Small film and inspection crews need to fly their own cameras over sites that a crane or helicopter can't serve. They want a heavy-lift multirotor camera drone with a stabilised gimbal. They drive to the site, put the drone together by hand and fly over property, so one failed rotor or one failed battery must not bring it down.

The camera must look all round without any part of the aircraft in the picture. On most days it is a small mirrorless camera which, with its video transmitter, weighs 0.8 kg. On some days it is far heavier. Cameras screw on by their 1/4-20 socket. The crews also own sensor frames that clamp to two 12 mm round rails at 155 mm centres. Their chargers serve 22.2 V lithium packs.

This is a premium product: flight safety and picture come before price, but not at any price. The maker is a small machine shop. It buys carbon fibre only as finished tube and blades, since it can't laminate. So few aircraft a year won't pay for moulds or casting tools.

| Need | Target or limit |
|---|---|
| Output | 50 a year |
| Payload, gimbal included | 6.5 kg |
| Heaviest camera on the gimbal | 3.6 kg |
| Take-off mass | 19 kg at most |
| Mass with the everyday camera | 15.9 kg |
| Hover with the everyday camera, a fifth of the charge left | 20 min |
| Space with rotors turning | 1.6 × 1.6 m, 0.9 m high |
| Longest piece when taken apart without tools | 600 mm |
| Camera movement | pan endless, roll 20° each way, tilt 40° up to straight down |
| Clear view above a level lens, at every heading | 15°, within 8 s of the command |
| Gimbal's ground clearance at any roll | 50 mm |
| Landing | 3 g at 19 kg, on uneven ground |
| Weather | dry, outdoors |

# The design

**What the numbers ask**

At 19 kg the aircraft weighs 186 N. A 3 g landing shared by four feet puts 3 × 186 / 4 = 140 N on each. The payload pulls on its mount with 64 N, or 191 N at 3 g. The hardest demands are the 1.6 m square, the failed rotor and the clear view.

**Eight rotors in a 1.6 m square**

Four single rotors are lightest, but losing one loses the aircraft. Eight rotors on a flat ring survive a loss. With 26 mm between tips, though, a 1.6 m square holds only 450 mm rotors, 1.27 m² in all. Four pairs back to back take 710 mm rotors and sweep 4 × π × 0.355² = 1.58 m². The lower rotors work in the upper ones' wake, but the larger disc and four arms instead of eight decide it.

The rotor axes stand 1,041 mm apart on the diagonal, or 736 mm along a side, so tips clear by 26 mm and the span is 1,446 mm.

I estimate full thrust at 36 kgf, or 44 N a rotor. With one rotor dead at 19 kg, its corner still gives 44 N. The opposite corner is turned down to match, and the other two give (186 − 88) / 2 = 49 N each, of the 88 N they have.

**Motors and packs**

I expect 16.2 kg with the everyday camera. Ideal hover power is 158.9^1.5 / √(2 × 1.225 × 1.58) = 1.02 kW. With an assumed overall efficiency of 0.64 that is 1.59 kW, or 72 A at 22.2 V. Four fifths of 32 Ah then lasts 21 minutes.

I split the 32 Ah into two 16 Ah packs, because one large pack would be a single point of failure. Either pack can carry the hover alone: at 10C it gives 160 A, and its plug holds 180 A. At 250 Wh/kg the two weigh 2 × 16 × 22.2 / 250 = 2.8 kg. Two common 22 Ah packs would hover longer but weigh 5.0 kg, which the take-off mass can't bear.

Each 86 mm outrunner makes 0.056 N m per ampere, so 1.3 N m at its lasting 24 A. Hover needs about 0.18 kW at each shaft, which 1.3 N m gives from about 1,320 rpm up. No-load speed is 170 × 22.2 = 3,770 rpm. At the 36 A peak, each rotor has its own 40 A fuse, contacts and controller.

**Arms that come off by hand**

Each arm is a bought carbon tube, 25 × 22 mm. Two rotors at full thrust put 88 N × 0.365 m = 32 N m on it where it leaves its spigot: 52 MPa on a section modulus of 614 mm³. The 7075 spigot slides 32 mm into a bored socket and is held by one hand screw. A keyed plug connects power and signals in the same movement.

A flat on the spigot's collar lies left or right by the hand of the arm's rotors, so an arm can't go on a corner of the wrong hand.

The body could be two sheets with clamp blocks between them, but then four sockets would depend on screwed joints. I mill it from one 6061 billet, 44 mm high, with 6 mm nose and tail walls and a 2 mm floor. It also houses the electronics.

**Legs out of the picture**

Fixed legs would stand in the frame at some headings. Short ones wouldn't clear the gimbal. So four legs, each 637 mm from pivot to foot, lean out 32° for landing and swing up by 55°. Raised, they lie about 30 mm under the lower blades, though the finger rings of their joint screws come within about 18 mm. Their feet stay about 21° above the axis of a level lens.

A 12 mm gear motor turns an M5 screw 15 mm from the pivot. Its nut moves a fork on the leg through 15 × tan 55° = 21.4 mm. At 300 rpm and 0.8 mm pitch that takes 5.4 s.

- **Lifting.** 0.03 N m at 24 % screw efficiency gives 56 N at the nut and 0.8 N m at the level fork. The leg needs about 0.3 N m there and 0.5 N m when raised, where the fork's angle triples the torque available.
- **Landing.** 140 N × 0.338 m = 47 N m, or 3.15 kN at the nut. The screw locks itself, so the motor feels none of it. The weakest section of the screw is its 4 mm clip groove, at 250 MPa in quenched and tempered 42CrMo4.
- **Tubes.** The upper tube is 16 × 10 mm and the lower 16 × 13 mm. Both see about 128 MPa, at the ferrule's mouth and at the sleeve's lower end.

Plain cheeks of 7075 sheet carry the pivot. Dowels, rather than screws, take the load into the housing and the body.

**Packs and payload under the body**

Two 5 mm side plates hang from the body. Two cross bars join them and carry the pack tray. Below it, four captive silicone isolators hold the two 12 mm rails. Rated at 60 N each, they would hold the 191 N at 3 g only while the load hangs midway between them. So each is rated at 120 N, and the pair at one end of the rails holds 240 N alone. Being stiffer, they may pass more shake to the picture, so footage from the everyday camera must be checked.

A bridge clamps across the rails. The gimbal enters it from below with a quarter turn. Lugs carry the weight, a sprung pin catches the turn and a lever screw takes up the play. A screwed flange would need tools on site.

**A gimbal with one drive used three times**

Geared servos are smaller, but their backlash shows in the picture. I use a direct-drive motor of 0.42 N m, 1.2 N m peak, with two ball bearings and a magnetic encoder. Pan, roll and tilt share the same housing, shaft and cap, which triples the batch to 150 a year.

Balanced, an axis needs little more than 0.1 N m. The rated torque holds 3.6 kg up to 0.42 / (3.6 × 9.81) = 12 mm off balance. So every direction has a slide: the cradle on its uprights, the saddle on its tubes, the camera plate, and the pan arm under its collar.

**Leads**

Arm leads run inside the tubes. The packs plug straight into a heavy-copper backplane, which replaces a harness. The gimbal's supply passes a 24-way slip ring, so pan has no end, then runs inside the links. Screw heads stop roll and tilt a degree past their range and spare the leads. The thin video lead runs outside, with a loop for tilt, and so do the last lengths to the tilt drive and to the sensor under the camera.

**Making fifty a year**

Structural blocks are milled, round pieces turned, and flat ones laser-cut from aluminium sheet. The roof, pod shells and sensor case are printed in PA12, which needs no mould and lets the antenna under the roof work. Tubes, blades, motors and electronics are bought, except the backplane, a board made for this aircraft.

**Assembly and service**

The backplane goes into the body first, then the cage and the retracts, which are plugged in while the bay is open. Deck, autopilot and roof follow, then arms, legs and gimbal. The blades go on last. A pod opens by its shell screws, and the packs slide out forward.

**Check against the brief**

Two changes asked for here aren't in the model below yet and hold up its release: whatever the leg needs for 280 N a foot, drift included, and the last 0.3 kg of excess mass.

| Target | Verdict |
|---|---|
| Output 50 a year | Not shown: no piece needs a mould or casting tool, but the shop hours for 50 have to be worked out |
| Payload 6.5 kg | Missed within 19 kg for want of any margin: the mount carries it, but take-off mass comes to about 16.2 + (3.6 − 0.8) = 19.0 kg |
| Camera 3.6 kg | Missed within 19 kg for the same reason: with the gimbal's 2.9 kg it makes up the full 6.5 kg. Balance at 3.6 kg is to be tested: I estimate 19 of the 20 mm of aft pan travel, so a deeper camera may not balance unless the pan arm's slots and its recess for the collar are lengthened |
| Take-off 19 kg | Met with the everyday camera; limits the payload as above |
| 15.9 kg with everyday camera | Missed: about 16.2 kg, to be weighed |
| Hover 20 min | 21 min by calculation; to be tested |
| Space | Met: 1,446 × 1,446 mm, 815 mm high |
| Longest piece 600 mm | Met: an arm, 499 mm |
| Camera movement | Met: endless; 25° each way; 45° up to 135° down |
| Clear view 15° in 8 s | Met by geometry while the aircraft is level: about 21°; 5.4 s at rated speed. A lean of over 21 − 15 = 6° toward a foot would break it, so the lean in wind and fast flight must be worked out before release. A full-height still through a 12 mm lens would reach atan(6.5 / 12) = 28° up, and feet and blade tips could show at its top edge. So the everyday camera has a 20 mm lens, which reaches atan(6.5 / 20) = 18°, for a narrower view |
| Ground clearance 50 mm | Met: about 62 mm at 25° of roll |
| 3 g landing | Missed on uneven ground: the fork holds by calculation straight down but bends in a drift, so it must be thickened, and the rest of the leg isn't worked out for 280 N a foot. To be tested after that |
| Failed rotor or pack | To be tested |
| 1/4-20 socket, rails, 22.2 V | Met |
| Dry weather | Met: vents and retracts are unsealed, so no rain |
| Price | Not costed: bought parts and shop work must be priced before release |

The excess mass is the price of aluminium sheet and milled links where carbon laminate would be lighter. At least 0.3 kg must go, about what the steel forks add, which also brings the full payload's take-off mass down to 18.7 kg. It must be milled out of the body, cage and links; where they can spare it without losing strength or stiffness has to be worked out. At 15.9 kg the hover takes 72 × (15.9 / 16.2)^1.5 = 70 A, so 0.8 × 32 Ah lasts 22 minutes, still a thin margin on an assumed efficiency.

The landing margin is thin when the aircraft drifts. Half the foot load sideways raises the leg's moment by (47 + 70 × 0.54) / 47 = 1.8 times. A fork of 7075, at an estimated 260 MPa straight down, would then come close to yield. On uneven ground two opposite feet can take the whole landing, and at 2 × 260 = 520 MPa it would pass its yield of about 500 MPa. So the fork is of quenched and tempered 42CrMo4, which holds 650 MPa but weighs nearly three times as much, 117 g instead of 40 g. Drifting onto two feet, at 1.8 × 520 = 940 MPa, would still bend it, so the root of its slot must be made thicker. The screw, nut, dowels, cheeks and tubes must be recalculated for 280 N a foot with the same drift.

The arming switch only inhibits the rotors. Pulling both pack plugs is the only true isolation.

design.py (build123d, millimetres) builds the pieces and their assembly, and ends with product, the parts list, where each made piece names the folder of its shop programs. Its other words: bodies: what moves as one, the first standing still; joins: how the copies of a body hold; joints: a tree, each at 0 in the pose drawn; stops: copies that meet at the end of a range; loops: pins that close a linkage; couples: gears, screws, belts and cables; cables: drawn only; order: each copy with the way it comes from, and how far; show: about six seconds of the product at work; carries: the load of its use; yearly: how many are made in a year; spec: the ratings, loads, sizes and flows of such a product; drives: what moves each axis; tools: tool points with their payload; balances: it walks, flies, swims or balances. Part 1 of 4:

FILE: design.py
"""Coaxial octocopter with four retracting legs and a three-axis camera gimbal. The nose points to -y."""

from functools import cache
from math import atan2, cos, degrees, radians, sin, sqrt, tan

from build123d import *


# ---------------------------------------------------------------- sizes
PITCH = {2: 0.4, 2.5: 0.45, 3: 0.5, 4: 0.7, 5: 0.8, 8: 1.25}  # ISO metric coarse
FINE = {6: 0.75, 6.35: 0.706}  # M6 x 0.75 of the index plungers, 1/4-36 UNS of the SMA sockets
CLEAR = {2: 2.4, 2.5: 2.9, 3: 3.4, 4: 4.5, 5: 5.5}  # ISO 273 medium
SUNK_M3 = 6.8  # countersink for ISO 10642 M3
LEAD_IN = 0.5
BOND = 0.1  # play on the diameter of a bonded tube
PRESS, GRIP = 0.02, 0.06  # interference of a bearing or bush, and of a plug's housing
SLIP = 0.02  # play of a dowel in the piece that it locates
GROMMET_HOLE, WIDE_GROMMET_HOLE, CABLE_SLEEVE_HOLE = 8, 10, 4  # a lead's plug passes the bare hole, then a slit bush goes in
PLUNGER_THREAD, PLUNGER_L, PLUNGER_PIN, PLUNGER_TRAVEL = 6, 8.5, 3, 3.5
SHOULDER_D, SHOULDER_THREAD, SHOULDER_THREAD_L, SHOULDER_NECK = 5, 4, 8, 2

# Aircraft
DIAGONAL = 1041
ARM_Z = 661  # height of the arms' axes
CORNERS = {"front right": (1, -1), "front left": (-1, -1), "rear right": (1, 1), "rear left": (-1, 1)}
BLADE_ANGLES = [43, 132, 142, 49, 130, 50, 54, 138]
CLOCKWISE = [True, False, False, True, False, True, True, False]  # seen from above

# Body, about the crossing of the arms
BODY_H, BODY_SIDE, BODY_NOSE = 44, 95, 120
BODY_WALL, BODY_FLOOR, BODY_FILLET = 6, 2, 7
NOSE_W, NOSE_CHAMFER, NOSE_WINDOW = 74, 12, (30, 12)
SOCKET_D, SOCKET_IN, SOCKET_OUT, SOCKET_WING = 30, 98, 130, 37  # along an arm, from the middle
SOCKET_PLATE = (62, 42, 3)
SOCKET_SCREW_GRID = (50, 24)
LOCK_AT = 114
PANEL = (68, 41, 2)
PANEL_SCREW_GRID = (52, 27)
SWITCH_SLOT = (24, 7)
FLOOR_SLOT, FLOOR_SLOT_X, FLOOR_SLOT_Y = (30, 11), 79, 107  # lined ways for the retracts' and the gimbal's leads
INLET, INLET_R, INLET_X = (27, 14), 4, 18  # windows in the tail for the packs' QS8 plugs
SMA_D, SMA_Z, WHIP_D, WHIP_L, WHIP_OUT = 6.35, 12, 9, 100, 20  # antennas behind the packs
COVER_H, COVER_WALL, COVER_SCREW_GRID, COVER_NOSE_GRID = 20, 2, (184, 84), (132, 158)
COVER_CABLE_AT = (25, 10)
MAST_FOOT_D, MAST_FOOT_H, MAST_D, MAST_SEAT, MAST_L, MAST_TIE_Z = 10, 39, 4, 18, 82, 53
PUCK_D, PUCK_H = 48, 12

# Electronics in the body
BOARD_Z, BOARD_T, BOARD_SIDE, BOARD_NOSE, BOARD_CORNER = -14, 2, 84, 104, 96
DECK_POST_GRID, BOARD_SCREW_GRID = (128, 56), (64, 164)
DECK, DECK_POST_H, DECK_NOTCH = (140, 68, 1.5), 20, (12, 36)
AUTOPILOT, FOAM_T = (50, 82, 16), 3
RADIO, RADIO_X = (26, 44, 11), 43
ROOF_ANTENNA, ROOF_ANTENNA_Y = (40, 8, 1), -104
PLUG_D, PLUG_L, PLUG_NOSE_D, PLUG_NOSE_L, PLUG_KEY, PLUG_DIMPLE = 16, 10, 14, 12, 5.5, 1.5
ARM_SOCKET, SOCKET_PIN_D, SOCKET_PIN_GRID = (16, 24, 22), 2.6, (7.2, 14)  # a pair of pins for each rotor
PACK_SOCKET, PACK_MOUTH_Y, PACK_NOSE, PACK_PLUG_L, PACK_PIN_D, PACK_PIN_Y, PACK_PIN_PITCH = (28, 26, 20), 113, (24, 11, 16), 26, 6.2, 94, 14
HARNESS_AT, GIMBAL_FEED_AT, RETRACT_PLUG_AT = (0, 30), (-38, -44), (69, 8)

# Arm
TUBE_D, TUBE_BORE, TUBE_IN = 25, 22, 120
SPIGOT_OUT, COLLAR_D, COLLAR_FLAT = 156, 34, 15.5
ARM_PIN_D, SPIGOT_PIN_AT, POD_PIN_AT = 3, 127.5, -43  # upright pins clock the bonded tube at both ends

# Pod, about the rotors' axis
FRAME_H, FRAME_TAIL, FRAME_NOSE, FRAME_SIDE, FRAME_WALL = 36, -57, 54, 34, 2.5
TUBE_END = -29
PLATE_T, PLATE_SCREW_GRID = 3, (96, 20)
SHELL_NOSE, SHELL_TAIL, SHELL_SIDE, SHELL_CROWN, SHELL_DOME, SHELL_WALL = 61, -64, 47, 27, 380, 1.5
SHELL_SCREW_SEATS = [(48, 14), (-16, 40)]  # along the arm, and the frame's half width there
VENT, VENT_AT = (36, 26), 12
SCOOP, SCOOP_AT, SCOOP_DEPTH = (62, 28), -3, 1  # the oval dish that runs from the vent toward the arm
LAMP_D = 16
ESC, ESC_AT, ESC_PAD_T, ESC_SCREWS = (46, 9, 26), 3, 0.5, [(-4, -9), (-4, 9)]
AIR_NOTCH = (42, 4.5)  # above and below each controller

# Rotor
MOTOR_D, MOTOR_H, MOTOR_BASE_D = 86, 26.5, 74
MOTOR_BOLT_R, HUB_BOLT_R, MOTOR_PILOT = 18, 11.5, 10
MOTOR_Z = FRAME_H / 2 + PLATE_T
HUB_D, HUB_NECK, HUB_JAW, HUB_CAP_T, HUB_END_R, HUB_BORE, HUB_PILOT_L = 30, 6.5, 4, 3, 12, 16, 4
BLADE_BOLT_R, BLADE_ROOT_T, BLADE_WASHER_T, BLADE_BOLT_L, PROP_R = 31, 6, 0.5, 12, 355
BLADE_GAP = BLADE_ROOT_T + 2 * BLADE_WASHER_T
HUB_H = HUB_NECK + HUB_JAW + BLADE_GAP
BLADE_Z = MOTOR_Z + MOTOR_H + HUB_H - BLADE_GAP / 2
# 28 x 9.2 in blade: radius, leading edge ahead of the spar, chord, thickness, pitch angle
BLADE_ROWS = [(44, 10, 20, 5, 0), (55, 11, 26, 5.4, 9), (70, 13, 47, 5.5, 20), (90, 15, 60, 5.5, 22), (120, 17, 62, 5, 18), (160, 17, 57, 4.4, 13),
              (210, 15, 49, 3.8, 10), (260, 12, 40, 3.2, 8), (305, 9, 31, 2.6, 7), (335, 6, 24, 2.2, 6), (349, 3, 17, 1.8, 6), (PROP_R, -1, 8, 1.2, 6)]

# Leg, about its pivot
PIVOT_X, PIVOT_Y, LEG_LEAN, LEG_L, LEG_LIFT = 129, 70, 32, 637, 55
LEG_AZIMUTH = {-1: 39, 1: 45}  # from the x axis: the front track is the wider one
LEG_D, UPPER_LEG_BORE, LOWER_LEG_BORE, FOOT_D = 16, 10, 13, 38
PIVOT_Z = FOOT_D / 2 + LEG_L * cos(radians(LEG_LEAN))
PIVOT_D, PIVOT_BUSH_D, PIVOT_BUSH_L, PIVOT_PIN_L = 5, 7, 8, 26
PIVOT_PIN_D, PIVOT_SEAT = 4.98, 4.95  # the pin is f7 for its ISO 3547 wrapped bushes, and pressed into the cheeks
CRANK = 15  # from the pivot to the lead screw
NUT_TRAVEL = CRANK * tan(radians(LEG_LIFT))
RETRACT_W, RETRACT_T, RETRACT_FOOT, RETRACT_EAR = 18, 16, 12, 10  # the housing's foot is the fork's stop while the leg is down
CHEEK_GAP, CHEEK_TOP = 20, 31  # the housing is thicker between the cheeks
RETRACT_TOP = ARM_Z + BODY_H / 2 - PIVOT_Z
RETRACT_BOLT_X, RETRACT_BOLT_PITCH = -CRANK - (RETRACT_W + RETRACT_EAR) / 2, 34
RETRACT_DOWEL_D, RETRACT_DOWEL_L, RETRACT_DOWEL_PITCH = 5, 16, 19  # between the bolts; they set the leg and carry its moment into the body
RETRACT_DOWEL_SLOT = (RETRACT_DOWEL_D + 0.5, RETRACT_DOWEL_D + 2 * SLIP)  # upright, for the upper dowel: the lower one alone sets the height
GEARMOTOR_D, GEARMOTOR_L, GEARMOTOR_Z, THRUST_Z, GRUB_Z, LEADS_Z = 12, 38, 43, 30, 50, ARM_Z - PIVOT_Z
SCREW_D, SCREW_HEAD_D, SCREW_ROOM, THRUST_BUSH_D, LIFT_BEARING_Z = 5, 9, 11, 7, RETRACT_FOOT + 2
CHEEK_T, CHEEK_SCREWS, CHEEK_POST, CHEEK_SLOT = 2.5, [(-21, 23), (-6.5, 17)], (-19, -32), (-NUT_TRAVEL - 1, 4)
CHEEK_DOWELS, CHEEK_DOWEL_D = [(0, 19), (-7.5, 25.5)], 4  # the first stands over the pivot and takes the landing
NUT_D, NUT_W, JOURNAL_D, NUT_PIN_D = 12, 8, 7, 3
SLIDER_D, SLIDER_FLATS, SLIDER_W = 10, 9, 5.8  # a block on each journal bears flat on the fork
SCREW_END, THREAD_END, CLIP_D, CLIP_T, CLIP_GROOVE_D = -27, 8, 9, 0.7, 4  # DIN 6799 clip
FORK_W, FORK_GAP, FORK_L, FORK_ROOT, FORK_FLOOR, FORK_RELIEF = CHEEK_GAP - 0.2, 8.4, 28.5, 12.6, 6.4, 10
NECK, FORK_EDGES, FORK_TAPER = (8, 7), (8, RETRACT_FOOT), 4.5  # the neck's faces inward and outward of the pivot, the fork's below and above it
FERRULE_D, FERRULE_FROM, FERRULE_TO, LEG_TUBE_FROM = 20, 17, 53, 23  # down the leg
SLEEVE_D, SLEEVE_FROM, SLEEVE_TO, LEG_SPLIT = 22.2, 165, 245, 195  # 7/8 in tube
LEG_PIN_AT, LEG_PIN_L, LEG_LOCK_AT, LEG_LOCK_D, LEG_LOCK_L = 44, 25, 207, 3, 22
LEG_KNOB = (9, 7)  # the knurled nut of the leg's pin

# Battery cage and payload mount, above the floor
SIDE_T, SIDE_SCREW_GRID = 5, (52, 24)
CAGE_Y, CROSS_BAR_D, CROSS_BAR_Z = 100, 10, 511
TRAY_Z, TRAY_T, TRAY_W, TRAY_FRONT, TRAY_BACK, TRAY_LIP, TRAY_STOP = 531, 2, 186, -112, 112, 9, 20
PACK, PACK_X, PACK_Y = (42, 200, 91), 39.5, -2
STRAP_W, STRAP_T, STRAP_Y = 20, 1.5, 60
MONITOR, MONITOR_AT, REAR_MONITOR_X, BALANCE_NOSE = (12, 36, 22), (85, -66), -28, (4, 17, 6)
HANGER_FROM, HANGER_TO, HANGER_Z, BLOCK_T = 50, 87, 500, 14
ISOLATOR_X, ISOLATOR_D, ISOLATOR_H = 76, 25, 36
RAIL_X, RAIL_Z, RAIL_D, RAIL_L = 77.5, 442, 12, 250  # 12 rails at 155 centres
TIE_D, TIE_Z, CLAMP_FROM, CLAMP_R = 8, 453.5, 63, 8.5
RAIL_BORE, RAIL_SCREW_X, RAIL_LUG_Z, RAIL_SCREW_PITCH = RAIL_D + 0.05, 66.5, 436.75, 12  # slit clamps, each drawn shut from below
CLAMP_TOP = HANGER_Z - ISOLATOR_H
BRIDGE_TOP, BRIDGE_WEB, BRIDGE_END_W = 460, 10, 24
GIMBAL_SOCKET, GIMBAL_SOCKET_AT, GIMBAL_NOSE = (6.5, 16, 14), (-48, 4), (4, 13, 6)

# Gimbal drive: z from the housing's output face to its back
DRIVE_D, DRIVE_L, HOUSING_L, STUB_L, STUB_D, SHAFT_BORE = 54, 41, 38, 8, 25, 10
STUB_BOLT_R, DRIVE_BOLT_R, CAP_SCREW_Z = 9.5, 22.5, 35
STATOR_D, STATOR_Z, STACK_L, COIL_L, STATOR_BORE, ROTOR_D, ROTOR_BORE = 50, 13.5, 14, 4, 35, 33.8, 26
BEARINGS = {"6805": (25, 37, 7), "6802": (15, 24, 5), "685": (5, 11, 5)}
FRONT_BEARING_Z, REAR_BEARING_Z, ENCODER_Z, ENCODER_SCREW_R = 1.5, 30.5, 37.2, 16.5
LID_H, LID_RECESS, LID_SCREW_SEAT, CAP_NOTCH, IDLER_L, IDLER_BEARING_Z = 2.5, 1.5, 1.2, 2.3, 11.5, 5
PHASE_LEAD_R, PHASE_LEAD_ANGLE = 17.5, 157
CAP_RECESS, PILOT_BORE, PILOT_H = 40, 36, 1  # a ring on the pan head and on the post centres the drive in its cap's recess
DRIVE_SOCKET, DRIVE_SOCKET_R, DRIVE_PLUG, DRIVE_NOSE = (8.6, 4.5, 1.7), 12.5, (7.2, 3.4, 2.2), (6.6, 2.6, 1.4)

# Gimbal
PAN_Z, TILT_Y, TILT_Z = 391, -45, 204  # the pan drive's output face; the crossing of roll and tilt
HEAD_FLANGE, HEAD_D, HEAD_BORE, HEAD_FLOOR = 5, 34, 24, 7
HEAD_LEAD_WAY, HEAD_LEAD_R = (10, 15.5, 8), 3.2  # over the pan drive's socket: width, reach from the axis, height
LUG_W, LUG_SPAN, LUG_Z, LUG_T, LUG_RING_D = 10, 42, 23, 4, 30  # the gimbal hangs on a quarter-turn bayonet
LUG_R, LUG_WAY, LUG_HOLE = (LUG_SPAN - LUG_W) / 2, LUG_W + 0.4, LUG_W + 1
SLIP_RING_D, SLIP_RING_L, SLIP_RING_SCREW_R, COUPLING_L = 12.5, 34, 9, 5
HEAD_Z = PAN_Z + DRIVE_L
HEAD_LOCK_Z, HEAD_LOCK_Y = 444, -26
PAN_ARM_W, PAN_ARM_H, PAN_ARM_NOSE, PAN_NOSE_BEVEL, PAN_ARM_TOP = 40, 38, -60, 4, 389
PAN_COLLAR_D, PAN_COLLAR_H, PAN_COLLAR_L, PAN_COLLAR_T = 60, 30, 40, 13
PAN_SLIDE, SLIDE_SCREW_GRID, SLIDE_GUIDE_L, SLIDE_SPACER_L = (-6, 20), (22, 30), 6, 15  # the arm slides aft under its collar to balance a heavier camera
PAN_SWITCH_AT, PAN_CABLE_Z, PAN_BACK_WALL, CONTROLLER_Y = (-47.5, -31), -22, 3, 63
ROLL_Y = 86  # the roll drive's output face
POST_Y = ROLL_Y + DRIVE_L
POST_T, POST_W, POST_WAIST, POST_SCREW_GRID, LID_T = 22, 48, 35, (28, 24), 1.5
POST_H, POST_WALL, POST_LEAD_AT = PAN_ARM_TOP - TILT_Z, 2.5, (0, DRIVE_SOCKET_R)
PAN_LID_SCREWS, POST_LID_SCREWS = [(0, -55), (-15.5, 108), (15.5, 108)], [(0, -24), *[(x, POST_H - PAN_ARM_H / 2) for x in (-17, 17)]]
POST_SCREW_SEAT, ROLL_SCREW_SEAT = 3.5, 3  # the heads lie under the post's lid
YOKE_H, YOKE_T, YOKE_BACK, YOKE_LID_GRID = 38, 14, ROLL_Y - 2 - TILT_Y, (140, 29)
LIMB_X, LIMB_T, LIMB_WEB, LIMB_WALL, LIMB_SCREW_PITCH, LIMB_CABLE_Y, LIMB_GROOVE = 108, 19, 4.5, 2.5, 22, 40, 6.5
ROLL_RANGE, ROLL_TRACK, TILT_RANGE, TILT_LUG = 25, (6.1, 1.5), (-45, 135), 37  # screw heads stop each axis a degree past its range and spare its cables
TILT_X = LIMB_X + LIMB_WEB
UPRIGHT_X, UPRIGHT_D, UPRIGHT_UP, UPRIGHT_DOWN = 92, 14, 104, 107
CLAMP_REACH, SLIT = 10, 1.5  # from a tube's axis to its clamp's back
SLIDE_FIT, STEADY_FIT = 0.06, 0.2  # the play of a ground tube in an open clamp, and in a bore that only steadies it
CRADLE_Z, CRADLE_Y, CRADLE_D, CRADLE_END_H, CRADLE_TUBE_X = -48, 20, 12, 18, 88
CRADLE_LOCK_X, CRADLE_LUG, CAM_W, CAM_R, CAM_THROW, CAM_STUD_L = 9.7, 8, 10, 4.6, 0.4, 19
SCALE_FROM, SCALE_PITCH, SCALE_TICKS = -40, 5, 21
CAMERA_X, CAMERA_Y, CAMERA_Z, LENS_Z = 16, 13, -11, 40  # the camera as balanced about roll and tilt
SADDLE_W, SADDLE_L, SADDLE_LOCK_X, SADDLE_LOCK_Z, SADDLE_ARCH, LENS_REST_AT = 62, 58, 26, -61.5, (42, -41), (11.5, -32)
SLED, DOVETAIL_H, DOVETAIL_ANGLE = (44, 76, 15), 4, 60
SLED_TRAVEL, SLED_LOCK_Y, SLED_GROOVE_Z, SLED_GROOVE, SLED_SCREW_L = 20, 12, -18.5, (3.4, 3.2), 14  # a closed groove takes the lock screw and a sprung pin
SADDLE_BOTTOM, SLED_GROOVE_L = CRADLE_Z - 9, 2 * (SLED_LOCK_Y + SLED_TRAVEL) + PLUNGER_PIN
IMU_CASE, IMU_CASE_Y, IMU_SCREW_X = (68, 38, 24), 8.5, 26
VIDEO, VIDEO_AT, VIDEO_NOSE, CAMERA_PORT = (13, 95, 62), (20, 3), (2.8, 6.4, 5), (-82, 6, 11)  # micro HDMI
VIDEO_SCREW_Y, VIDEO_SCREW_GRID, VIDEO_THREAD_L = 50, (24, 20), 7  # from the limb's pocket into the transmitter's back
VIDEO_LEAD_D, VIDEO_TIE_Z = 1.6, -22

UP = (Align.CENTER, Align.CENTER, Align.MIN)
DOWN = (Align.CENTER, Align.CENTER, Align.MAX)
ROOT2 = sqrt(2)


# ---------------------------------------------------------------- features
def drilled(d, depth):
    """A hole down from each current location."""
    Cylinder(d / 2, depth, align=DOWN, mode=Mode.SUBTRACT)


def tapped(size, depth):
    """A blind thread down from each current location; its core hole goes three pitches further."""
    drilled(size, depth)
    drilled(size - PITCH[size], depth + 3 * PITCH[size])


def sunk(d, mouth):
    """A 90 degree countersink or lead-in on a hole of diameter d."""
    Cone(d / 2, mouth / 2, (mouth - d) / 2, align=DOWN, mode=Mode.SUBTRACT)


def facing(at, way):
    """A location whose z points along way."""
    return Plane(at, z_dir=way).location


def grid(pitch):
    return [(i * pitch[0] / 2, j * pitch[1] / 2) for i in (-1, 1) for j in (-1, 1)]


def ring(radius, count=4, start=45):
    return [(radius * cos(a), radius * sin(a)) for a in (radians(start + 360 * k / count) for k in range(count))]


def mirrored(half):
    """Corners (x, y, radius) on the +y side, followed by their mirror images."""
    return half + [(x, -y, r) for x, y, r in reversed(half)]


def sided(half):
    """Corners (x, y, radius) on the +x side, followed by their mirror images."""
    return half + [(-x, y, r) for x, y, r in reversed(half)]


def fourfold(quarter):
    """Corners (x, y, radius) from +x round to +y, mirrored into all four quarters."""
    return mirrored(sided(quarter))


def outline(corners):
    """A face through corners (x, y, radius), counterclockwise."""
    with BuildSketch(mode=Mode.PRIVATE) as sketch:
        Polygon(*[c[:2] for c in corners], align=None)
        for radius in sorted({c[2] for c in corners} - {0}):
            spots = [Vector(c[:2]) for c in corners if c[2] == radius]
            fillet([v for v in sketch.vertices() if any((Vector(v) - s).length < 1e-4 for s in spots)], radius)
    return sketch.face()


def contour(steps):
    """The closed (radius, z) section of a turned piece from corners (diameter, z) or (diameter, z, chamfer)."""
    corners, points = [Vector(s[0] / 2, s[1]) for s in steps], []
    for k, (step, corner) in enumerate(zip(steps, corners)):
        sides = (corners[k - 1], corners[(k + 1) % len(steps)])
        points += [corner + (side - corner).normalized() * step[2] for side in sides] if len(step) == 3 else [corner]
    return [(p.X, p.Y) for p in points]


def turned(steps):
    """Adds the solid of revolution about z with that section."""
    with BuildSketch(Plane.XZ, mode=Mode.PRIVATE) as section:
        Polygon(*contour(steps), align=None)
    revolve(section.sketch, Axis.Z)


# ---------------------------------------------------------------- standard parts
HEADS = {"ISO4762": {2: (3.8, 2), 2.5: (4.5, 2.5), 3: (5.5, 3), 4: (7, 4), 5: (8.5, 5)}, "ISO7380": {2.5: (4.7, 1.4), 3: (5.7, 1.65), 4: (7.6, 2.2)},
         "ISO10642": {3: (6.72, 1.86)}, "ISO7045": {2: (4, 1.6)}}


@cache
def make_screw(name):
    standard, size = name.split(" M")
    d, length = map(float, size.split("x"))
    head, high = HEADS[standard][d] if standard in HEADS else (d, 0)
    shank = [(0, -length), (d, -length, 0.12 * d)]
    if standard == "ISO4026":
        top, steps = 0, [(d, 0)]
    elif standard == "ISO10642":
        top, steps = 0, [(d, -high), (head, 0)]
    elif standard == "ISO4762":
        top, steps = high, [(d, 0), (head, 0), (head, high, 0.1 * high)]
    else:
        top, steps = high, [(d, 0), (head, 0), (head, 0.15 * high), (0.8 * head, 0.62 * high), (0.45 * head, high)]
    with BuildPart() as screw:
        turned(shank + steps + [(0, top)])
        with BuildSketch(Plane.XY.offset(top)):
            RegularPolygon(0.22 * head, 6)
        extrude(amount=-0.4 * d, mode=Mode.SUBTRACT)
    return screw.part


@cache
def make_tube(d, bore, length):
    with BuildPart() as tube:
        turned([(bore, 0), (d, 0), (d, length), (bore, length)])
    return tube.part


@cache
def make_block(size, radius=0):
    """A boxed unit or a pad, standing on z = 0."""
    with BuildPart() as block:
        Box(*size, align=UP)
        if radius:
            fillet(block.edges().filter_by(Axis.Z), radius)
    return block.part


def make_inner_ring(name):
    bore, outside, width = BEARINGS[name]
    race = bore + 0.32 * (outside - bore)
    with BuildPart() as inner:
        turned([(bore, 0, 0.3), (race, 0), (race, width), (bore, width, 0.3)])
    return inner.part


def make_outer_ring(name):
    bore, outside, width = BEARINGS[name]
    race, rim = bore + 0.32 * (outside - bore) + 0.1, outside - 0.3 * (outside - bore)
    with BuildPart() as outer:  # with its balls and shields
        turned([(race, 0.3), (rim, 0.3), (rim, 0), (outside, 0, 0.3), (outside, width, 0.3), (rim, width), (rim, width - 0.3), (race, width - 0.3)])
    return outer.part


def make_dowel(d, length):
    with BuildPart() as dowel:
        turned([(0, 0), (d, 0, 0.1 * d), (d, length, 0.1 * d), (0, length)])
    return dowel.part


def make_thumb_screw(d, length, high, knurl):
    with BuildPart() as screw:
        turned([(0, -length), (d, -length, 0.1 * d), (d, 0), (2 * d, 0), (2 * d, high - knurl), (4 * d, high - knurl, 0.5), (4 * d, high, 0.5), (0, high)])
        with Locations((0, 0, high - knurl)), PolarLocations(2 * d, 20):
            Box(0.18 * d, 0.18 * d, knurl, rotation=(0, 0, 45), align=UP, mode=Mode.SUBTRACT)  # knurl
    return screw.part


def make_shoulder_screw(length):
    end = -length - SHOULDER_THREAD_L
    with BuildPart() as screw:  # z = 0 under its head
        turned([(0, end), (SHOULDER_THREAD, end, 0.4), (SHOULDER_THREAD, -length - SHOULDER_NECK), (3, -length - SHOULDER_NECK), (3, -length), (SHOULDER_D - 0.02, -length, 0.15),
                (SHOULDER_D - 0.02, 0), (9, 0), (9, 4, 0.4), (0, 4)])
        with BuildSketch(Plane.XY.offset(4)):
            RegularPolygon(1.25, 6, major_radius=False)
        extrude(amount=-2, mode=Mode.SUBTRACT)
    return screw.part


def make_nut(d, flats, high, insert=0):
    with BuildPart() as nut:
        with BuildSketch():
            RegularPolygon(flats / 2, 6, major_radius=False)
            Circle(d / 2, mode=Mode.SUBTRACT)
        extrude(amount=high)
        if insert:
            turned([(d, high), (flats - 0.4, high), (flats - 0.4, high + insert, 0.5), (d, high + insert)])
    return nut.part


def make_plunger_body():
    with BuildPart() as body:
        with BuildSketch():
            RegularPolygon(4, 6, major_radius=False)
            Circle(PLUNGER_PIN / 2 + 0.03, mode=Mode.SUBTRACT)
        extrude(amount=3)
        turned([(PLUNGER_PIN + 0.06, -PLUNGER_L), (PLUNGER_THREAD, -PLUNGER_L, 0.4), (PLUNGER_THREAD, 0), (PLUNGER_PIN + 0.06, 0)])
    return body.part


def make_plunger_pin():
    tip = -PLUNGER_L - PLUNGER_TRAVEL
    with BuildPart() as pin:
        turned([(0, tip), (PLUNGER_PIN, tip, 0.3), (PLUNGER_PIN, 3), (9, 3), (9, 7), (14, 9), (14, 12, 1), (0, 12)])
    return pin.part


CAM_PIVOT = CAM_R + CAM_THROW  # above the washer


def make_cam_lever():
    with BuildPart() as lever:  # about its pin, folded toward -y, a little short of its dead centre
        with BuildSketch(Plane.YZ):
            with Locations(Rot(0, 0, -10) * Pos(0, -CAM_THROW)):
                Circle(CAM_R)
            add(outline([(0, 0, 0), (0, 4, 0), (-23, 4, 1.5), (-23, 1, 1)]))
            Circle(2.03, mode=Mode.SUBTRACT)
        extrude(amount=CAM_W / 2, both=True)
        with Locations((0, -1.5, 1.5)):
            Box(3.2, 8, 8, align=(Align.CENTER, Align.MIN, Align.MAX), mode=Mode.SUBTRACT)  # the stud swings through a quarter turn
    return lever.part


def make_cam_stud():
    end = -CAM_PIVOT - CAM_STUD_L
    with BuildPart() as stud:
        Cylinder(2, CAM_W, rotation=(0, 90, 0))
        turned([(0, end), (3, end, 0.3), (3, 0), (0, 0)])
    return stud.part


def make_lever_screw():
    with BuildPart() as lever:
        turned([(0, -16), (3, -16, 0.3), (3, 0), (7.5, 0), (7.5, 7, 0.6), (0, 7)])
        with BuildSketch(Plane.XY.offset(3)):
            with Locations((6, 0)):
                SlotOverall(22, 10)
            with Locations((9, 0)):
                SlotOverall(10, 4, mode=Mode.SUBTRACT)
        extrude(amount=3)
    return lever.part


def make_leg_knob():
    d, high = LEG_KNOB
    with BuildPart() as knob:
        turned([(LEG_LOCK_D, 0), (d - 2, 0), (d - 2, 2), (d, 2, 0.4), (d, high, 0.6), (LEG_LOCK_D, high)])
        with Locations((0, 0, 2)), PolarLocations(d / 2, 18):
            Box(0.5, 0.5, high, rotation=(0, 0, 45), align=UP, mode=Mode.SUBTRACT)  # knurl
    return knob.part


def make_ring_screw(length):
    with BuildPart() as screw:
        turned([(0, -length), (LEG_LOCK_D, -length, 0.3), (LEG_LOCK_D, 0), (9, 0), (9, 3.5, 0.6), (0, 3.5)])
        with Locations(Location((0, 0, 7.5), (90, 0, 0))):
            Torus(5.5, 0.7)  # finger ring
    return screw.part


def make_grommet(hole, bore, length=2.5):
    with BuildPart() as grommet:
        turned([(bore, -length), (hole + 0.15, -length, 0.3), (hole + 0.15, 0), (hole + 1.4, 0), (hole + 1.4, 0.8, 0.3), (bore, 0.8, 0.3)])
    return grommet.part


def make_slot_liner():
    length, width = FLOOR_SLOT
    with BuildPart() as liner:  # z = 0 under the floor, which its lips enclose
        for z, high, lip in ((-0.8, 0.8, 1.2), (0, BODY_FLOOR, 0.07), (BODY_FLOOR, 0.8, 0.5)):
            with BuildSketch(Plane.XY.offset(z)):
                SlotOverall(length + 2 * lip, width + 2 * lip)
                SlotOverall(length - 2, width - 2, mode=Mode.SUBTRACT)
            extrude(amount=high)
    return liner.part


def make_cable_tie(d, lead):
    with BuildPart() as tie:  # round a tube and the lead behind it
        with BuildSketch():
            with Locations((0, lead / 2)):
                SlotOverall(d + lead + 2, d + 2, rotation=90)
                SlotOverall(d + lead, d, rotation=90, mode=Mode.SUBTRACT)
        extrude(amount=1.25, both=True)
        with Locations((-d / 2 - 2.3, lead / 2)):
            Box(3.6, 5, 4.7)  # ratchet head
    return tie.part


def make_e_clip():
    with BuildPart() as clip:  # open toward -x
        with BuildSketch():
            Circle(CLIP_D / 2)
            Circle(CLIP_GROOVE_D / 2, mode=Mode.SUBTRACT)
            Rectangle(CLIP_D, 3.4, align=(Align.MAX, Align.CENTER), mode=Mode.SUBTRACT)
        extrude(amount=CLIP_T)
    return clip.part


def make_socket(size, nose):
    with BuildPart() as socket:  # its mouth is on top
        add(make_block(size, 2))
        with Locations((0, 0, size[2])):
            Box(*nose, align=DOWN, mode=Mode.SUBTRACT)
    return socket.part


def make_plug(size, nose, radius=1):
    with BuildPart() as plug:
        Box(nose[0] + GRIP, *nose[1:], align=DOWN)
        add(make_block(size, radius))
    return plug.part


def make_deck_post():
    with BuildPart() as post:
        with BuildSketch():
            RegularPolygon(5.5 / 2, 6, major_radius=False)
        extrude(amount=DECK_POST_H)
        Cylinder(1.5, 6, align=DOWN)
        with Locations((0, 0, DECK_POST_H)):
            drilled(3, 7)
    return post.part


# ---------------------------------------------------------------- body
def arm_place(sx, sy):
    """Along an arm: x outward from the middle."""
    return Rot(0, 0, degrees(atan2(sy, sx)))


def leg_place(sx, sy):
    """At a leg's pivot: x outward in the leg's plane, y along the pin."""
    return Pos(sx * PIVOT_X, sy * PIVOT_Y, PIVOT_Z) * Rot(0, 0, sy * (LEG_AZIMUTH[sy] if sx > 0 else 180 - LEG_AZIMUTH[sy]))


def retract_holes(pitch, out):
    """The two bolts or dowels of each retract, that far out from the body's face."""
    return [leg_place(sx, sy) * facing((RETRACT_BOLT_X, sx * sy * (RETRACT_T / 2 - out), LEADS_Z + k * pitch / 2), (0, -sx * sy, 0)) for sx, sy in CORNERS.values() for k in (-1, 1)]


def body_quarter(sy):
    """The body's corners from its side round to the nose or tail, as if that lay at +y."""
    seat, slope = (Pos(PIVOT_X, PIVOT_Y) * Rot(0, 0, LEG_AZIMUTH[sy]) * Pos(0, RETRACT_T / 2)).position, tan(radians(LEG_AZIMUTH[sy]))  # the face that carries a retract
    x = (SOCKET_OUT * ROOT2 - seat.Y + slope * seat.X) / (1 + slope)
    wing, notch = Vector(SOCKET_OUT - SOCKET_WING, SOCKET_OUT + SOCKET_WING) / ROOT2, BODY_NOSE - NOSE_CHAMFER
    return [(BODY_SIDE, seat.Y + slope * (BODY_SIDE - seat.X), BODY_FILLET), (x, SOCKET_OUT * ROOT2 - x, 1), (wing.X, wing.Y, 2),
            (wing.X - wing.Y + notch, notch, BODY_FILLET), (NOSE_W / 2 + NOSE_CHAMFER, notch, BODY_FILLET), (NOSE_W / 2, BODY_NOSE, 3)]


COVER_SCREWS = grid(COVER_SCREW_GRID) + grid(COVER_NOSE_GRID)
FLOOR_SLOTS = [Pos(s * FLOOR_SLOT_X) * Rot(0, 0, 90) for s in (1, -1)] + [Pos(0, FLOOR_SLOT_Y)]
ANTENNA_SEATS = [Plane((s * (NOSE_W + NOSE_CHAMFER) / 2, BODY_NOSE - NOSE_CHAMFER / 2, SMA_Z), (0, 0, -1), (s, 1, 0)).location for s in (1, -1)]  # on the tail's chamfers, x down


def make_body():
    top, side, nose, diagonal = BODY_H / 2, BODY_SIDE - BODY_WALL, BODY_NOSE - BODY_WALL, SOCKET_IN * ROOT2
    arms, bosses = [arm_place(*c) for c in CORNERS.values()], grid(DECK_POST_GRID) + grid(BOARD_SCREW_GRID)
    with BuildPart() as body:
        extrude(Pos(0, 0, -top) * outline(sided([(x, -y, r) for x, y, r in reversed(body_quarter(-1))] + body_quarter(1))), BODY_H, dir=(0, 0, 1))
        bay = fourfold([(side, diagonal - side, BODY_FILLET), (46, diagonal - 46, BODY_FILLET), (46, nose - 8, BODY_FILLET), (38, nose, BODY_FILLET)])
        extrude(Pos(0, 0, BODY_FLOOR - top) * outline(bay), BODY_H, dir=(0, 0, 1), mode=Mode.SUBTRACT)  # electronics bay
        with BuildSketch(Plane.XZ.offset(nose)):  # nose and tail walls carry the bending from side to side, so their windows are closed all round
            RectangleRounded(*NOSE_WINDOW, INLET_R)
        extrude(amount=BODY_WALL, mode=Mode.SUBTRACT)
        with BuildSketch(Plane.XZ.offset(-BODY_NOSE)):
            with GridLocations(2 * INLET_X, 0, 2, 1):
                RectangleRounded(*INLET, INLET_R)
        extrude(amount=BODY_WALL, mode=Mode.SUBTRACT)
        with BuildSketch(Plane.XY.offset(BOARD_Z)):
            with Locations(bosses):
                Circle(3.5)
        extrude(amount=-top - BOARD_Z + BODY_FLOOR)
        with Locations([(x, y, BOARD_Z) for x, y in bosses]):
            drilled(3, top + BOARD_Z)
        with BuildSketch(Plane.XY.offset(-top)):  # cooling slots and cable ways
            with GridLocations(26, 76, 4, 2):
                SlotOverall(60, 18, rotation=90)
            with Locations(FLOOR_SLOTS):
                SlotOverall(*FLOOR_SLOT)
        extrude(amount=BODY_FLOOR, mode=Mode.SUBTRACT)
        with BuildSketch(Plane.XY.offset(-top)):  # lightening pockets beside the sockets
            with Locations([arm * Pos(113, sx * sy * 26) for arm, (sx, sy) in zip(arms, CORNERS.values())]):
                RectangleRounded(22, 16, 5.5)
        extrude(amount=BODY_H - 4, mode=Mode.SUBTRACT)
        with Locations([arm * facing((SOCKET_OUT, 0, 0), (1, 0, 0)) for arm in arms]):
            drilled(SOCKET_D, SOCKET_OUT - SOCKET_IN + 1)
            sunk(SOCKET_D, SOCKET_D + 2 * LEAD_IN)
        with Locations([arm * facing((SOCKET_OUT, -sx * sy * 22.5, 0), (1, 0, 0)) for arm, (sx, sy) in zip(arms, CORNERS.values())]):
            drilled(10, 28)  # lightening holes behind the socket plates
        with Locations(ANTENNA_SEATS):
            drilled(SMA_D, BODY_WALL)
        with Locations([arm * facing((SOCKET_OUT, y, z), (1, 0, 0)) for arm in arms for y, z in grid(SOCKET_SCREW_GRID)]):
            tapped(3, 6.5)
        with Locations([arm * Pos(LOCK_AT, 0, top) for arm in arms]):
            drilled(CLEAR[5], top)
        with Locations([Pos(0, 0, -ARM_Z) * bolt for bolt in retract_holes(RETRACT_BOLT_PITCH, 0)]):
            tapped(5, 10.5)
        with Locations([Pos(0, 0, -ARM_Z) * dowel for dowel in retract_holes(RETRACT_DOWEL_PITCH, 0)]):
            drilled(RETRACT_DOWEL_D - PRESS, RETRACT_DOWEL_L / 2 + 2)
        with Locations([facing((s * BODY_SIDE, y, z), (s, 0, 0)) for s in (-1, 1) for y, z in grid(SIDE_SCREW_GRID)]):
            drilled(4, BODY_WALL)
        with Locations([facing((x, s * BODY_NOSE, z), (0, s, 0)) for s in (-1, 1) for x, z in grid(PANEL_SCREW_GRID)]):
            drilled(3, BODY_WALL)
        with Locations([(x, y, top) for x, y in COVER_SCREWS]):
            tapped(3, 7)
    return body.part


def make_socket_plate():
    with BuildPart() as plate:
        with BuildSketch() as key:  # takes the arm's collar one way only; turned round, it takes only an arm of the other hand
            Circle(COLLAR_D / 2 + 0.25)
            split(bisect_by=Plane.YZ.offset(COLLAR_FLAT + 0.2), keep=Keep.BOTTOM)
        with BuildSketch():
            RectangleRounded(*SOCKET_PLATE[:2], 3)
            with Locations(grid(SOCKET_SCREW_GRID)):
                Circle(CLEAR[3] / 2, mode=Mode.SUBTRACT)
        extrude(amount=SOCKET_PLATE[2])
        extrude(key.sketch, SOCKET_PLATE[2], mode=Mode.SUBTRACT)
    return plate.part


def panel(windows, size, radius):
    with BuildPart() as plate:
        with BuildSketch():
            RectangleRounded(*PANEL[:2], 3)
            with Locations(grid(PANEL_SCREW_GRID)):
                Circle(CLEAR[3] / 2, mode=Mode.SUBTRACT)
            with Locations(windows):
                RectangleRounded(size[0] + 0.4, size[1] + 0.4, radius, mode=Mode.SUBTRACT)
        extrude(amount=PANEL[2])
    return plate.part


def make_front_panel():
    return panel([(0, 0)], SWITCH_SLOT, 1)


def make_rear_panel():
    return panel([(s * INLET_X, 0) for s in (-1, 1)], INLET, INLET_R)


def barbs(half_width, z, wide=4):
    """Adds two catches that spring out behind a panel whose back is at z."""
    for s in (-1, 1):
        corners = [(s * (half_width - 0.5), z - 3), (s * half_width, z - 3), (s * (half_width + 0.6), z), (s * (half_width - 0.5), z)]
        extrude(Plane.XZ * outline([(x, y, 0) for x, y in corners[::s]]), wide / 2, both=True)


def make_arming_switch():
    with BuildPart() as switch:
        with BuildSketch():
            RectangleRounded(*SWITCH_SLOT, 1)
        extrude(amount=-12)
        with BuildSketch():
            RectangleRounded(SWITCH_SLOT[0] + 4, SWITCH_SLOT[1] + 2, 2)
        extrude(amount=1.5)
        with BuildSketch():
            SlotOverall(10, 5)
        extrude(amount=4)  # lit button
        barbs(SWITCH_SLOT[0] / 2, -PANEL[2])
    return switch.part


def make_pack_socket():
    with BuildPart() as socket:  # its mouth at y = 0, about the plug's axis; it stands on the backplane
        with Locations((0, -PACK_SOCKET[1] / 2, BOARD_Z + BOARD_T)):
            Box(*PACK_SOCKET, align=UP)
        with Locations(Rot(-90, 0, 0)):
            Box(*PACK_NOSE, align=DOWN, mode=Mode.SUBTRACT)
    return socket.part


def make_pack_plug():
    with BuildPart() as plug:
        with BuildSketch():
            RectangleRounded(PACK_NOSE[0] + GRIP, PACK_NOSE[1], 2)
        extrude(amount=-PACK_NOSE[2])
        with BuildSketch():
            RectangleRounded(INLET[0] - 1, INLET[1] - 1, INLET_R - 0.5)
        extrude(amount=PACK_PLUG_L)
    return plug.part


def make_antenna_socket():
    with BuildPart() as socket:
        with BuildSketch():
            RegularPolygon(4, 6, major_radius=False)
        extrude(amount=2)
        turned([(0, -5), (SMA_D, -5, 0.4), (SMA_D, 9, 0.4), (0, 9)])
    return socket.part


def make_whip():
    with BuildPart() as whip:  # screwed on at z = 0; its elbow toward +x is moulded solid, so it cannot swing toward a rotor
        turned([(SMA_D, 3), (WHIP_D, 3, 0.5), (WHIP_D, WHIP_OUT + WHIP_D / 2), (0, WHIP_OUT + WHIP_D / 2), (0, 9), (SMA_D, 9)])
        fillet(whip.edges().filter_by(GeomType.CIRCLE).sort_by(Axis.Z)[-1], 3)
        with Locations(facing((0, 0, WHIP_OUT), (1, 0, 0))):
            Cone(WHIP_D / 2 - 0.5, 3, WHIP_L, align=UP)
    return whip.part


def cover_section(inset, z):
    """The roof's outline at a height: it draws in most at its corners."""
    side, corner, neck = BODY_SIDE - inset - 0.4 * z, 144 - ROOT2 * inset - 0.7 * z, 50 - inset - 0.25 * z
    nose, chamfer_sum = BODY_NOSE - inset - 0.25 * z, BODY_NOSE + NOSE_W / 2 - ROOT2 * inset - 0.4 * z
    return Pos(0, 0, z) * outline(fourfold([(side, corner - side, 6), (neck, corner - neck, 6), (neck, chamfer_sum - neck, 6), (chamfer_sum - nose, nose, 6)]))


def make_top_cover():
    screws, eaves = COVER_SCREWS, COVER_H - 2.5
    with BuildPart() as cover:
        loft([cover_section(0, 0), cover_section(0, eaves), cover_section(2.5, COVER_H)], ruled=True)
        with BuildPart(mode=Mode.SUBTRACT):
            loft([cover_section(COVER_WALL, 0), cover_section(COVER_WALL + 0.5, COVER_H - COVER_WALL)], ruled=True)
            with Locations(screws):
                Cylinder(5.5, COVER_H, align=UP, mode=Mode.SUBTRACT)
            with Locations((0, 0, COVER_H)):
                Cylinder(9, 4, align=DOWN, mode=Mode.SUBTRACT)  # pad under the mast
        with Locations(screws):
            Cylinder(4, 2.5, align=UP)  # ears
        with Locations([(x, y, COVER_H) for x, y in screws]):
            drilled(CLEAR[3], COVER_H)
        with BuildSketch(Plane.XY.offset(2.5)):
            with Locations([Pos(x, y) * Rot(0, 0, degrees(atan2(y, x))) * Pos(2.75) for x, y in screws]):
                SlotOverall(12.5, 7)
        extrude(amount=COVER_H, mode=Mode.SUBTRACT)  # scallops for the screw heads
        with Locations((0, 0, COVER_H)):
            drilled(CLEAR[4], 4)
        with Locations((*COVER_CABLE_AT, COVER_H)):
            drilled(WIDE_GROMMET_HOLE, COVER_WALL)
    return cover.part


MAST_FOOT = [(0, 0), (16, 0), (16, 2, 0.5), (MAST_FOOT_D, 2), (MAST_FOOT_D, MAST_FOOT_H, 1.5), (0, MAST_FOOT_H)]


def make_mast_foot():
    with BuildPart() as foot:
        turned(MAST_FOOT)
        with Locations((0, 0, MAST_FOOT_H)):
            drilled(MAST_D + BOND, MAST_SEAT)
        with Locations(facing((0, 0, 0), (0, 0, -1))):
            tapped(4, 9.5)
    return foot.part


def make_gnss_puck():
    with BuildPart() as puck:
        Cylinder(PUCK_D / 2, PUCK_H - 3, align=UP)
        fillet(puck.edges().group_by(Axis.Z)[0], 2.5)
        with Locations((0, 0, PUCK_H - 3)):
            Cone(PUCK_D / 2, PUCK_D / 2 - 8, 3, align=UP)
        Cylinder(4.5, 4, align=DOWN)
        with Locations((0, 0, 3)):
            drilled(MAST_D + BOND, 7)
    return puck.part


def board_corners():
    diagonal = BOARD_CORNER * ROOT2
    return fourfold([(BOARD_SIDE - 8, 17, 0), (BOARD_SIDE, 22, 0), (BOARD_SIDE, diagonal - BOARD_SIDE, 0), (diagonal - BOARD_NOSE, BOARD_NOSE, 0)])


def make_backplane():
    with BuildPart() as board:
        extrude(outline(board_corners()), BOARD_T, dir=(0, 0, 1))
        with Locations([(x, y, BOARD_T) for x, y in grid(DECK_POST_GRID) + grid(BOARD_SCREW_GRID)]):
            drilled(3.2, BOARD_T)
        with Locations([(s * INLET_X + k * PACK_PIN_PITCH / 2, PACK_PIN_Y, BOARD_T) for s in (-1, 1) for k in (-1, 1)]):
            drilled(PACK_PIN_D, BOARD_T)
        with PolarLocations(BOARD_CORNER - ARM_SOCKET[0] / 2, 4, 45), Locations([(x, y, BOARD_T) for x, y in grid(SOCKET_PIN_GRID)]):
            drilled(SOCKET_PIN_D, BOARD_T)
    return board.part


def make_arm_socket():
    with BuildPart() as socket:  # about the arm's axis, its mouth at x = 0
        with Locations((-ARM_SOCKET[0] / 2, 0, BOARD_Z + BOARD_T)):
            Box(*ARM_SOCKET, align=UP)
        with Locations(facing((0, 0, 0), (1, 0, 0))):
            drilled(PLUG_NOSE_D + 0.2, PLUG_NOSE_L)
            sunk(PLUG_NOSE_D + 0.2, PLUG_NOSE_D + 2)
        with Locations((-1, 0, PLUG_KEY + 0.1)):
            Box(PLUG_NOSE_L - 1, PLUG_NOSE_D, 2, align=(Align.MAX, Align.CENTER, Align.MIN))  # key
    return socket.part


def make_deck():
    with BuildPart() as deck:
        with BuildSketch():
            RectangleRounded(*DECK[:2], 5)
            with Locations(grid(DECK_POST_GRID)):
                Circle(CLEAR[3] / 2, mode=Mode.SUBTRACT)
            with GridLocations(DECK[0], 0, 2, 1):
                RectangleRounded(2 * DECK_NOTCH[0], DECK_NOTCH[1], 5, mode=Mode.SUBTRACT)  # a finger reaches the retracts' plugs
            RectangleRounded(26, 34, 4, mode=Mode.SUBTRACT)
        extrude(amount=DECK[2])
    return deck.part


def make_autopilot():
    with BuildPart() as case:
        Box(*AUTOPILOT, align=UP)
        fillet(case.edges().filter_by(Axis.Z), 6)
        with Locations((0, 0, AUTOPILOT[2])), GridLocations(26, 11, 2, 5):
            Box(12, 4, 3, align=DOWN, mode=Mode.SUBTRACT)  # keyed sockets
    return case.part


# ---------------------------------------------------------------- arm and pod
SPIGOT_D = SOCKET_D - 0.04
ARM_SPIGOT = [(PLUG_D, SOCKET_IN, LEAD_IN), (SPIGOT_D, SOCKET_IN, 1), (SPIGOT_D, SOCKET_OUT), (COLLAR_D, SOCKET_OUT), (COLLAR_D, SOCKET_OUT + 5, LEAD_IN), (28, SOCKET_OUT + 5),
              (28, SPIGOT_OUT, LEAD_IN), (TUBE_D + BOND, SPIGOT_OUT, LEAD_IN), (TUBE_D + BOND, TUBE_IN), (PLUG_D - 2, TUBE_IN), (PLUG_D - 2, SOCKET_IN + PLUG_L), (PLUG_D, SOCKET_IN + PLUG_L)]
PLUG_GRUB_AT, ARM_TUBE_L = SOCKET_IN + PLUG_L / 2, DIAGONAL / 2 + TUBE_END - TUBE_IN


def make_arm_spigot():
    with BuildPart() as spigot:  # z along the arm; y is up or down by the hand of the arm's rotors, so each thread is in both walls
        turned(ARM_SPIGOT)
        with Locations((COLLAR_FLAT + 2, 0, SOCKET_OUT)):
            Box(4, COLLAR_D, 5, align=UP, mode=Mode.SUBTRACT)  # clocking flat
        for z, d in ((LOCK_AT, 5), (PLUG_GRUB_AT, 3), (SPIGOT_PIN_AT, ARM_PIN_D - PRESS)):
            with Locations(facing((0, SOCKET_D / 2, z), (0, 1, 0))):
                drilled(d, SOCKET_D)
    return spigot.part


def make_arm_tube():
    with BuildPart() as tube:
        turned([(TUBE_BORE, 0), (TUBE_D, 0), (TUBE_D, ARM_TUBE_L), (TUBE_BORE, ARM_TUBE_L)])
        with Locations([facing((0, TUBE_D / 2, at - TUBE_IN), (0, 1, 0)) for at in (SPIGOT_PIN_AT, DIAGONAL / 2 + POD_PIN_AT)]):
            drilled(ARM_PIN_D + 0.05, TUBE_D)
    return tube.part


def make_arm_plug():
    with BuildPart() as plug:  # y up
        turned([(0, -PLUG_NOSE_L), (PLUG_NOSE_D, -PLUG_NOSE_L, 1), (PLUG_NOSE_D, 0), (PLUG_D - 0.05, 0), (PLUG_D - 0.05, PLUG_L), (0, PLUG_L)])
        with Locations((0, PLUG_KEY + 1, 0)):
            Box(PLUG_NOSE_D, 2, PLUG_NOSE_L, align=DOWN, mode=Mode.SUBTRACT)  # key
        with Locations(facing((0, PLUG_D / 2, PLUG_L / 2), (0, 1, 0))):
            drilled(3.1, PLUG_DIMPLE)  # a grub screw clocks and keeps it
    return plug.part

def make_pod_frame():
    top, inner = FRAME_H / 2, FRAME_SIDE - FRAME_WALL
    (_, nose_side), (pad, pad_side) = SHELL_SCREW_SEATS

    def flank(y):
        return -33 + (y - 15.5) * tan(radians(24))

    with BuildPart() as frame:
        rim = mirrored([(FRAME_NOSE, nose_side, 1), (40, nose_side, 5.5), (31, FRAME_SIDE, 5), (flank(FRAME_SIDE), FRAME_SIDE, 5), (flank(15.5), 15.5, 5.5), (FRAME_TAIL, 15.5, 3)])
        extrude(outline(rim), top, both=True)
        pads = mirrored([(pad + 20, FRAME_SIDE, 0), (pad + 11, FRAME_SIDE, 5.5), (pad + 5, pad_side, 1), (flank(pad_side), pad_side, 1), (flank(24), 24, 0)])
        extrude(outline(pads), 5, both=True)  # seats of the shells
        extrude(outline(mirrored([(41, 4.5, 4.5), (29.5, inner, 4.5), (-22.5, inner, 4.5), (TUBE_END + 2, 22, 4.5)])), top, both=True, mode=Mode.SUBTRACT)
        with Locations(facing((FRAME_TAIL, 0, 0), (-1, 0, 0))):
            drilled(TUBE_D + BOND, TUBE_END - FRAME_TAIL)
            drilled(TUBE_BORE - 1, TUBE_END - FRAME_TAIL + 3)
            sunk(TUBE_D + BOND, TUBE_D + BOND + 2 * LEAD_IN)
        with Locations(facing((FRAME_NOSE, 0, 0), (1, 0, 0))):
            drilled(8, FRAME_NOSE - 38)  # M8 for the lamp
        with Locations([facing((x, y, s * top), (0, 0, s)) for s in (-1, 1) for x, y in grid(PLATE_SCREW_GRID)]):
            tapped(3, 6)
        with Locations([facing((x, s * y, 0), (0, s, 0)) for s in (-1, 1) for x, y in SHELL_SCREW_SEATS[:1]]):
            tapped(3, 6)
        with Locations([facing((pad, s * pad_side, 0), (0, s, 0)) for s in (-1, 1)]):
            drilled(3, pad_side - inner)
        with Locations([(ESC_AT, 0, s * (top - AIR_NOTCH[1] / 2)) for s in (-1, 1)]):
            Box(AIR_NOTCH[0], 2 * FRAME_SIDE, AIR_NOTCH[1], mode=Mode.SUBTRACT)  # the motors draw air from the vents along these walls, past the controllers and out through their bells
        with Locations([facing((ESC_AT + x, s * FRAME_SIDE, z), (0, s, 0)) for s in (-1, 1) for x, z in ESC_SCREWS]):
            drilled(CLEAR[2.5], FRAME_WALL)
        with Locations((POD_PIN_AT, 0, top)):
            drilled(ARM_PIN_D - PRESS, FRAME_H)
    return frame.part


def make_motor_plate():
    with BuildPart() as plate:
        extrude(outline(fourfold([(53, 14.5, 3), (24, FRAME_SIDE, 10)])), PLATE_T, dir=(0, 0, 1))
        with BuildSketch():
            Circle(10)
            with Locations(ring(MOTOR_BOLT_R)):
                Circle(CLEAR[4] / 2)
            with PolarLocations(25, 2, 90):
                SlotOverall(30, 8, rotation=90)
            with PolarLocations(31, 2):
                RectangleRounded(16, 24, 5)
        extrude(amount=PLATE_T, mode=Mode.SUBTRACT)
        with Locations([(x, y, PLATE_T) for x, y in grid(PLATE_SCREW_GRID)]):
            drilled(CLEAR[3], PLATE_T)
            sunk(CLEAR[3], SUNK_M3)
    return plate.part


def pod_form(inset):
    """The pod's streamlined outside, or the same form that far inside it."""
    slant = inset * (ROOT2 - 1)
    plan = mirrored([(SHELL_NOSE - inset, 16 - slant, 9 - inset), (30 - slant, SHELL_SIDE - inset, 45 - inset), (-35 + slant, SHELL_SIDE - inset, 45 - inset), (SHELL_TAIL + inset, 18 - slant, 9 - inset)])
    with BuildPart(mode=Mode.PRIVATE) as form:
        extrude(outline(plan), SHELL_CROWN + 1, both=True)
        for s in (-1, 1):  # domed above and below
            with Locations((0, 0, s * (SHELL_CROWN - SHELL_DOME))):
                Sphere(SHELL_DOME - inset, rotation=(0, 90, 0), mode=Mode.INTERSECT)
        fillet([e for e in form.edges() if abs((e @ 0.5).Z) > 15], 5 - inset)
    return form.part


def scoop(inset):
    """The dish in the pod's side, or the same dish grown by a wall."""
    with BuildPart(mode=Mode.PRIVATE) as dish:
        with BuildSketch(Plane.XZ.offset(-FRAME_SIDE)):
            with Locations((SCOOP_AT, 0)):
                Ellipse(SCOOP[0] / 2 + inset, SCOOP[1] / 2 + inset)
        extrude(amount=-SHELL_SIDE)
        add(pod_form(SCOOP_DEPTH + inset), mode=Mode.SUBTRACT)
    return dish.part


def make_pod_shell():
    with BuildPart() as shell:  # the half on the +y side
        add(pod_form(0))
        add(scoop(0), mode=Mode.SUBTRACT)
        with BuildPart(mode=Mode.SUBTRACT):
            add(pod_form(SHELL_WALL))
            add(scoop(SHELL_WALL), mode=Mode.SUBTRACT)
            with Locations([facing((x, y, 0), (0, 1, 0)) for x, y in SHELL_SCREW_SEATS]):
                Cylinder(4.4, 20, align=UP, mode=Mode.SUBTRACT)
            with BuildSketch(Plane.XZ.offset(-FRAME_SIDE - 6)):
                with Locations((VENT_AT, 0)):
                    RectangleRounded(VENT[0] + 3, VENT[1] + 3, 11.5)
            extrude(amount=-10, mode=Mode.SUBTRACT)
        split(bisect_by=Plane.XZ.offset(-0.1), keep=Keep.BOTTOM)
        with BuildSketch(Plane.XZ.offset(-FRAME_SIDE - 7.5)):  # vent recess
            with Locations((VENT_AT, 0)):
                RectangleRounded(*VENT, 10)
        extrude(amount=-10, mode=Mode.SUBTRACT)
        with BuildSketch(Plane.XZ.offset(-FRAME_SIDE)):
            with Locations((VENT_AT - 1, 0)), GridLocations(0, 6, 1, 3):
                SlotOverall(24, 3)
        extrude(amount=-12, mode=Mode.SUBTRACT)
        Cylinder(MOTOR_BASE_D / 2 + 0.5, 2 * SHELL_CROWN, mode=Mode.SUBTRACT)
        with Locations(facing((SHELL_TAIL, 0, 0), (-1, 0, 0))):
            drilled(TUBE_D + 0.6, 4)
        with Locations(facing((SHELL_NOSE, 0, 0), (1, 0, 0))):
            drilled(LAMP_D + 0.6, 4)
        with Locations([facing((x, y + 3, 0), (0, 1, 0)) for x, y in SHELL_SCREW_SEATS]):
            drilled(CLEAR[3], 3)
            Cylinder(3.2, 20, align=UP, mode=Mode.SUBTRACT)
    return shell.part


def make_lamp():
    with BuildPart() as lamp:
        turned([(0, -10), (8, -10, 0.6), (8, 0), (LAMP_D, 0), (LAMP_D, 8), (0, 8)])
        with Locations((0, 0, 8)):
            Cone(7, 3, 2.5, align=UP)  # lens
    return lamp.part


def make_speed_controller():
    with BuildPart() as esc:  # its heat spreader lies on y = 0
        Box(ESC[0], 2, ESC[2], align=(Align.CENTER, Align.MAX, Align.CENTER))
        with Locations((-4, 0, 0)):
            Box(ESC[0] - 10, ESC[1] - 2, ESC[2] - 2, align=(Align.CENTER, Align.MAX, Align.CENTER))
        with Locations([facing((ESC[0] / 2 - 4.5, -ESC[1] + 3.6, s), (0, 0, s)) for s in (-1, 1)]):
            Cylinder(3.9, 11, align=UP)  # capacitors
        with Locations([facing((x, 0, z), (0, 1, 0)) for x, z in ESC_SCREWS]):
            drilled(2.5, 6)
    return esc.part


def make_thermal_pad():
    with BuildPart() as pad:  # on the controller's heat spreader
        with BuildSketch(Plane.XZ):
            Rectangle(ESC[0] - 4, ESC[2])
            with Locations(ESC_SCREWS):
                Circle(CLEAR[2.5] / 2, mode=Mode.SUBTRACT)
        extrude(amount=-ESC_PAD_T)
    return pad.part


# ---------------------------------------------------------------- rotor
def make_motor_base():
    with BuildPart() as base:
        turned([(21, 0), (MOTOR_BASE_D, 0), (MOTOR_BASE_D, 4), (58, 4), (58, 18), (54, 18), (54, 7), (28, 7), (28, 20), (24, 20), (24, 3), (21, 3)])
        with BuildSketch():
            with PolarLocations(21, 4):
                SlotOverall(17, 9, rotation=90)
        extrude(amount=7, mode=Mode.SUBTRACT)
        with Locations([facing((x, y, 0), (0, 0, -1)) for x, y in ring(MOTOR_BOLT_R)]):
            drilled(4, 7)
    return base.part


def make_motor_stator():
    with BuildPart() as stator:  # 36 wound teeth
        turned([(58, 6), (78, 6, 1.5), (78, 9), (80.4, 9), (80.4, 17), (78, 17), (78, 20, 1.5), (58, 20)])
        with Locations((0, 0, 6)), PolarLocations(36.5, 36):
            Box(10, 1, 14, align=UP, mode=Mode.SUBTRACT)
    return stator.part


def make_motor_bearings():
    with BuildPart() as bearings:  # two shielded 6802
        for z in (3, 15):
            turned([(15.06, z), (24, z), (24, z + 5), (15.06, z + 5)])
    return bearings.part


def make_motor_magnets():
    with BuildPart() as magnets:  # 42 poles
        turned([(81, 8), (83.6, 8), (83.6, 18), (81, 18)])
        with Locations((0, 0, 8)), PolarLocations(40.5, 42):
            Box(1.8, 1, 10, align=UP, mode=Mode.SUBTRACT)
    return magnets.part


def make_motor_bell():
    with BuildPart() as bell:
        turned([(0, 1), (15, 1), (15, 20.2), (18, 20.2), (18, 20.6), (30, 20.6), (30, 24), (83.6, 21), (83.6, 4.5), (MOTOR_D, 4.5), (MOTOR_D, 22.5, 0.8),
                (32, MOTOR_H), (MOTOR_PILOT, MOTOR_H), (MOTOR_PILOT, MOTOR_H + 2.5, 0.4), (0, MOTOR_H + 2.5)])
        with PolarLocations(0, 6) as spokes:
            windows = [place * Pos(0, 0, 20.5) * outline(mirrored([(37, 15, 4), (20, 5.5, 3)])) for place in spokes.locations]
        extrude(windows, 7, dir=(0, 0, 1), mode=Mode.SUBTRACT)
        with Locations([(x, y, MOTOR_H) for x, y in ring(HUB_BOLT_R)]):
            drilled(3, 5.9)
    return bell.part
